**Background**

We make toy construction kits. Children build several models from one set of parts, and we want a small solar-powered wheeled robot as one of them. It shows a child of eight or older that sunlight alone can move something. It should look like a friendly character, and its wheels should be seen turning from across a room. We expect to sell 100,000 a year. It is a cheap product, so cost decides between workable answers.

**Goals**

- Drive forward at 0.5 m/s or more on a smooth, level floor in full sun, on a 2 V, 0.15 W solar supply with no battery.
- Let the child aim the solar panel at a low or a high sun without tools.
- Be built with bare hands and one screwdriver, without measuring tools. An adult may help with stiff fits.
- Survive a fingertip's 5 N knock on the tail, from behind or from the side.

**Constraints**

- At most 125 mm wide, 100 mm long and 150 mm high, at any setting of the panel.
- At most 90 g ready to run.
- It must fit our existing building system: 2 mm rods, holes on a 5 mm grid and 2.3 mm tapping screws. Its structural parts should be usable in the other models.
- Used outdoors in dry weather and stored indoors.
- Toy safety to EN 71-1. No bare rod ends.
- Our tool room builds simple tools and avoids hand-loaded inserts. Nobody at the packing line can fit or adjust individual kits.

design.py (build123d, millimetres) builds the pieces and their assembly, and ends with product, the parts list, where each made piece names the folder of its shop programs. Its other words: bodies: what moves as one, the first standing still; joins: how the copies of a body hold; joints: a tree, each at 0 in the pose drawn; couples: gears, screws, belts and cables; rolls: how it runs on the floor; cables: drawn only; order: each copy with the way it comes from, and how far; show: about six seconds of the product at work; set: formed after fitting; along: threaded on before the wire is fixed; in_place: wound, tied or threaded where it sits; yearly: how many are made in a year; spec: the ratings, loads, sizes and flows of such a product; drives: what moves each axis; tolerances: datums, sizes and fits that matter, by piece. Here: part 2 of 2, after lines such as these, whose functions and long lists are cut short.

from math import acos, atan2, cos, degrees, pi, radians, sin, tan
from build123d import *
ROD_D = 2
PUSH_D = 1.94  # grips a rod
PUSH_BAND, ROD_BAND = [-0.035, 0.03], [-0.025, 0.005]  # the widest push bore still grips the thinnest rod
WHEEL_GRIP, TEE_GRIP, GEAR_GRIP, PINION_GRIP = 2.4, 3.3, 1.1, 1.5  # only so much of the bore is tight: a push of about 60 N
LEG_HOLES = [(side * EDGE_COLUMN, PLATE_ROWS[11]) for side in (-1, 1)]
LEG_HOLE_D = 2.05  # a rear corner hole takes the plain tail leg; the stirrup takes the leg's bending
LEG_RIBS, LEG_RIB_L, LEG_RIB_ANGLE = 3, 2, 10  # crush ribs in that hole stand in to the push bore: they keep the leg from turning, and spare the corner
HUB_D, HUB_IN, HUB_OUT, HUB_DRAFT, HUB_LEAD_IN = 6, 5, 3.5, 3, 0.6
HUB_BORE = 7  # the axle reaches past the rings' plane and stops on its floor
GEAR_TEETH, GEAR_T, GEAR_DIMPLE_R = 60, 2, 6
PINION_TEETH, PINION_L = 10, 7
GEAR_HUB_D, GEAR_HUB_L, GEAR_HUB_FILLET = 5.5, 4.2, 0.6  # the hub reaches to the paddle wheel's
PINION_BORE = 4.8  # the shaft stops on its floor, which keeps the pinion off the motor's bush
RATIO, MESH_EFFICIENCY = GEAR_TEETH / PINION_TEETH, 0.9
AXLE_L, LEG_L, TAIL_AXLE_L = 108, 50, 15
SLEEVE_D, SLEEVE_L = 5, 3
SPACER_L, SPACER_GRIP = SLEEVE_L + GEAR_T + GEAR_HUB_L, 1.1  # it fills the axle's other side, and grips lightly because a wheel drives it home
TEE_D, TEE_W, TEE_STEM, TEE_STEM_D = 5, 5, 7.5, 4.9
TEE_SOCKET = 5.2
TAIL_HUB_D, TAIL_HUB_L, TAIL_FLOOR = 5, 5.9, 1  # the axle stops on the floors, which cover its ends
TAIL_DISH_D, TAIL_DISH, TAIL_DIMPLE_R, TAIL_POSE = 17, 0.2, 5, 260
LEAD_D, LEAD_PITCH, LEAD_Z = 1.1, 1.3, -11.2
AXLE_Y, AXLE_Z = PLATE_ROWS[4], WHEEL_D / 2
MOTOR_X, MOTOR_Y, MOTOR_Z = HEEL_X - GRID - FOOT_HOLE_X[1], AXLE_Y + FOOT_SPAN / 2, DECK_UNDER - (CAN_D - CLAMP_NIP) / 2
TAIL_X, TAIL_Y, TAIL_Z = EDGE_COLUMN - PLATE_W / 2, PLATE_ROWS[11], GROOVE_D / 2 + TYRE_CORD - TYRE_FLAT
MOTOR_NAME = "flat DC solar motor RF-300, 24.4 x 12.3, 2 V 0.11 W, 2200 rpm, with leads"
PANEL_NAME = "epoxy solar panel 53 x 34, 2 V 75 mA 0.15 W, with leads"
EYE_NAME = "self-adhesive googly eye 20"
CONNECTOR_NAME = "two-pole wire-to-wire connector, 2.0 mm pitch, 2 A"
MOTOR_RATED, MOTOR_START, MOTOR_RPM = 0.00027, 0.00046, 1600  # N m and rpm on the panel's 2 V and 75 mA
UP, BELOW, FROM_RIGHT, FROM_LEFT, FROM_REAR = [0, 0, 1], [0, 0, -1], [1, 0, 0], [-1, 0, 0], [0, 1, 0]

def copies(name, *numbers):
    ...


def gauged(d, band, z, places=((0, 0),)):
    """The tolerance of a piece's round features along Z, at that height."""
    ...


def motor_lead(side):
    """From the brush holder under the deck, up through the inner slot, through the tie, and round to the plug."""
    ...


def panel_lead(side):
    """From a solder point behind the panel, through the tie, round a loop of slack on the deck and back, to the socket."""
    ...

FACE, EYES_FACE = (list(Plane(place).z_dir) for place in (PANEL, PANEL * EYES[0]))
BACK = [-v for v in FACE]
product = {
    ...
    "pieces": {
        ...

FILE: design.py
        "Tyre": {"bought": "ORING 20x2.5", "finish": "black rubber"},
        "Motor": {"bought": MOTOR_NAME, "material": "steel", "finish": "zinc steel", "grams": 16},
        "Motor rotor": {"bought": MOTOR_NAME, "material": "steel", "finish": "steel", "grams": 6},
        "Solar panel": {"bought": PANEL_NAME, "material": "FR4", "finish": "#18181a plastic", "grams": 6.6},
        "Solar cell": {"bought": PANEL_NAME, "material": "silicon", "finish": "#24264a plastic", "grams": 0.1},
        "Cell ribbon": {"bought": PANEL_NAME, "material": "copper", "finish": "tin", "grams": 0.05},
        "Pipe cleaner": {"bought": "chenille stem (pipe cleaner), polyester pile on twisted wire", "material": "fabric", "finish": "#25d040 fabric", "grams": 1.1},
        "Eye back": {"bought": EYE_NAME, "material": "PS", "finish": "white plastic", "grams": 0.17},
        "Eye dome": {"bought": EYE_NAME, "material": "PET", "finish": "clear", "grams": 0.12},
        "Eye pupil": {"bought": EYE_NAME, "material": "PS", "finish": "black plastic", "grams": 0.05},
        "Socket": {"bought": CONNECTOR_NAME, "material": "PA6", "finish": "white plastic", "grams": 0.3},
        "Plug": {"bought": CONNECTOR_NAME, "material": "PA6", "finish": "white plastic", "grams": 0.2},
        "Lead tie": {"bought": "hook-and-loop cable tie 6 x 28, woven band with hooks and loops back to back", "material": "fabric", "finish": "black fabric", "grams": 0.1},
    },
    "bodies": {
        "chassis": ["Deck plate-1"],
        "front axle": ["Drive axle-1", "Spur gear-1", "Sleeve-1", "Spacer-1", *copies("Paddle wheel", 1, 2)],
        "rotor": ["Motor rotor-1", "Pinion-1"],
        "tail wheels": ["Tail axle-1", *copies("Tail wheel", 1, 2), *copies("Tyre", 1, 2)],
    },
    "joins": [
        *[[copy, "Drive axle-1", "press"] for copy in ("Spur gear-1", "Sleeve-1", "Spacer-1", *copies("Paddle wheel", 1, 2))],
        ["Pinion-1", "Motor rotor-1", "press"],
        ["Motor clamp-1", "Motor-1", "clamp"],
        *[[copy, "Tail leg-1", "press"] for copy in ("Deck plate-1", *copies("Sleeve", 2, 3), *copies("T connector", 1, 2))],
        *[[copy, "Tail axle-1", "press"] for copy in copies("Tail wheel", 1, 2)],
        *[[f"Tyre-{n}", f"Tail wheel-{n}", "press"] for n in (1, 2)],  # stretched over the rim into the groove
        *[[copy, "Solar panel-1", "glue"] for copy in copies("Solar cell", 1, 2, 3, 4)],
        *[[copy, "Cell ribbon-1", "solder"] for copy in copies("Solar cell", 1, 2, 3, 4)],
        # the pads and the eyes' backs are self-adhesive; no glue is added
        ["Tape pad-1", "Panel strip-1", "glue"],
        *[[copy, "Solar panel-1", "glue"] for copy in copies("Tape pad", 1, 2, 3)],
        *[[copy, "Pipe cleaner-1", "glue"] for copy in (*copies("Tape pad", 2, 3), *copies("Eye back", 1, 2))],
        ["Socket-1", "Deck plate-2", "rests"],  # it lies loose, tethered by its four leads
    ],
    "joints": [
        {"name": "drive axle", "type": "hinge", "on": "chassis", "moves": "front axle", "at": [0, AXLE_Y, AXLE_Z], "axis": [1, 0, 0]},
        {"name": "motor shaft", "type": "hinge", "on": "chassis", "moves": "rotor", "at": [MOTOR_X, MOTOR_Y, MOTOR_Z], "axis": [1, 0, 0]},
        {"name": "tail axle", "type": "hinge", "on": "chassis", "moves": "tail wheels", "at": [TAIL_X, TAIL_Y, TAIL_Z], "axis": [1, 0, 0]},
    ],
    "couples": [{"follows": "motor shaft", "drive": "drive axle", "ratio": -RATIO, "between": ["Pinion-1", "Spur gear-1"]}],
    "drives": [{"joint": "drive axle", "by": ["Motor-1", "Motor rotor-1"], "rated": MOTOR_RATED * RATIO * MESH_EFFICIENCY, "peak": MOTOR_START * RATIO * MESH_EFFICIENCY, "speed": MOTOR_RPM * 360 / 60 / RATIO}],
    "rolls": {
        "along": [0, -1, 0],
        "wheels": [[axle, copy] for axle, wheel in (("drive axle", "Paddle wheel"), ("tail axle", "Tyre")) for copy in copies(wheel, 1, 2)],
        "driven_by": "drive axle",
    },
    # One rail: the panel, 2 V and 75 mA in full sun. Its red and black leads end in the socket; the plug's leads feed the motor, red to red,
    # which draws 55 mA running. The panel limits the stall current. There is no switch: shade or the plug stops the robot.
    "cables": [{"d": LEAD_D, "finish": finish, "through": lead(side)} for lead in (panel_lead, motor_lead) for side, finish in ((-1, "red plastic"), (1, "black plastic"))],
    "order": [
        {"put": ["Deck plate-1"]},
        {"put": ["Deck plate-2"], "from": FROM_RIGHT, "travel": 10},
        {"put": ["Joining strip-1"], "from": FROM_REAR, "travel": 50},
        {"put": copies("Angle bracket", 1, 2), "from": BELOW, "travel": 10},
        {"group": "drive", "steps": [
            {"put": ["Motor-1", "Motor rotor-1"]},
            {"put": ["Pinion-1"], "from": FROM_RIGHT, "travel": 10},
            {"put": ["Motor clamp-1"], "from": BELOW, "travel": 30},
        ]},
        {"put": ["@drive"], "from": BELOW, "travel": 35},
        # the pegs have set the mesh, so these screws are tightened once, before the axle lies under them
        {"put": [*copies("Short screw", *range(1, 8)), *copies("Long screw", 1, 2)], "from": BELOW, "travel": 35},
        {"put": ["Panel strip-1"], "from": UP, "travel": 10},
        {"put": copies("Short screw", 8, 9), "from": UP, "travel": 8},  # the strip is bent back over them afterwards
        # sleeve and gear go on too far at first, with the axle in the hand, and are pushed back against the wheel's hub
        {"group": "axle", "steps": [
            {"put": ["Drive axle-1"]},
            {"put": ["Sleeve-1"], "from": FROM_RIGHT, "travel": 20},
            {"put": ["Spur gear-1"], "from": FROM_RIGHT, "travel": 20},
            {"put": ["Paddle wheel-2"], "from": FROM_RIGHT, "travel": 15},
        ]},
        {"put": ["@axle"], "from": FROM_RIGHT, "travel": AXLE_L},
        {"put": ["Spacer-1"], "from": FROM_LEFT, "travel": 20},  # the wheel drives it home and stops on the axle's end, which leaves the end play
        {"put": ["Paddle wheel-1"], "from": FROM_LEFT, "travel": 15},
        {"group": "leg", "steps": [
            {"put": ["Tail leg-1"]},
            {"put": ["T connector-2"], "from": UP, "travel": 10},
        ]},
        {"put": ["@leg"], "from": UP, "travel": LEG_L},
        *[{"put": [copy], "from": BELOW, "travel": 40} for copy in copies("Sleeve", 2, 3)],  # up against the strip: together they bear a hand that presses on the deck
        {"group": "tail", "steps": [
            {"put": ["Tail wheel-1"]},
            {"put": ["Tail axle-1"], "from": FROM_RIGHT, "travel": 10},  # both wheels are pressed on until its ends meet their floors
            {"put": ["T connector-1"], "from": FROM_RIGHT, "travel": TAIL_AXLE_L},
            {"put": ["Tail wheel-2"], "from": FROM_RIGHT, "travel": 10},
            {"put": ["Tyre-1"], "from": FROM_LEFT, "travel": 10},
            {"put": ["Tyre-2"], "from": FROM_RIGHT, "travel": 10},
        ]},
        {"put": ["@tail"], "from": BELOW, "travel": 20},  # the upper T connector is the knob by which the tail is then turned to run straight
        {"put": ["Tape pad-1"], "from": FACE, "travel": 10},
        {"group": "face", "steps": [
            {"put": ["Solar panel-1", *copies("Solar cell", 1, 2, 3, 4), "Cell ribbon-1"]},
            {"put": copies("Tape pad", 2, 3), "from": BACK, "travel": 10},
            {"put": ["Pipe cleaner-1"], "from": BACK, "travel": 25},
            *[{"put": [f"Eye back-{n}", f"Eye dome-{n}", f"Eye pupil-{n}"], "from": EYES_FACE, "travel": 10} for n in (1, 2)],
        ]},
        {"put": ["@face"], "from": FACE, "travel": 15},
        {"put": ["Socket-1", "Plug-1"], "from": UP, "travel": 15},  # each comes on its leads, the plug up through the slot, and they are mated last
        {"put": ["Lead tie-1"], "in_place": "tied"},
    ],
    "tolerances": {
        "Deck plate": gauged(LEG_HOLE_D, PUSH_BAND, LEG_RIB_L / 2, LEG_HOLES),  # one pin forms the hole and its ribs, so the band holds for both
        "Paddle wheel": gauged(PUSH_D, PUSH_BAND, HUB_BORE - HUB_IN - WHEEL_GRIP / 2),
        "Spur gear": gauged(PUSH_D, PUSH_BAND, GEAR_T + GEAR_HUB_L - GEAR_GRIP / 2),
        "Pinion": gauged(PUSH_D, PUSH_BAND, PINION_L - PINION_BORE + PINION_GRIP / 2),
        "Sleeve": gauged(PUSH_D, PUSH_BAND, SLEEVE_L / 2),
        "Spacer": gauged(PUSH_D, PUSH_BAND, SPACER_L - SPACER_GRIP / 2),
        "T connector": gauged(PUSH_D, PUSH_BAND, TEE_STEM - TEE_SOCKET + TEE_GRIP / 2),
        "Tail wheel": gauged(PUSH_D, PUSH_BAND, TAIL_DISH + TAIL_FLOOR + WHEEL_GRIP / 2),
        "Drive axle": gauged(ROD_D, ROD_BAND, AXLE_L / 2),
        "Tail leg": gauged(ROD_D, ROD_BAND, LEG_L / 2),
        "Tail axle": gauged(ROD_D, ROD_BAND, TAIL_AXLE_L / 2),
    },
    "show": [{"move": {"drive axle": 180}, "seconds": 2}, {"move": {"drive axle": 720}, "seconds": 4, "steady": True}],
    "spec": {
        "grams": 78,
        "size": [114, None, 127],
        "volts": 2,
        "watts": 0.15,
        "use": "toy, outdoor",
        "loads": [{"on": "T connector-1", "newtons": 5, "way": way} for way in (FROM_REAR, FROM_RIGHT)],  # a fingertip's knock on the tail
    },
}
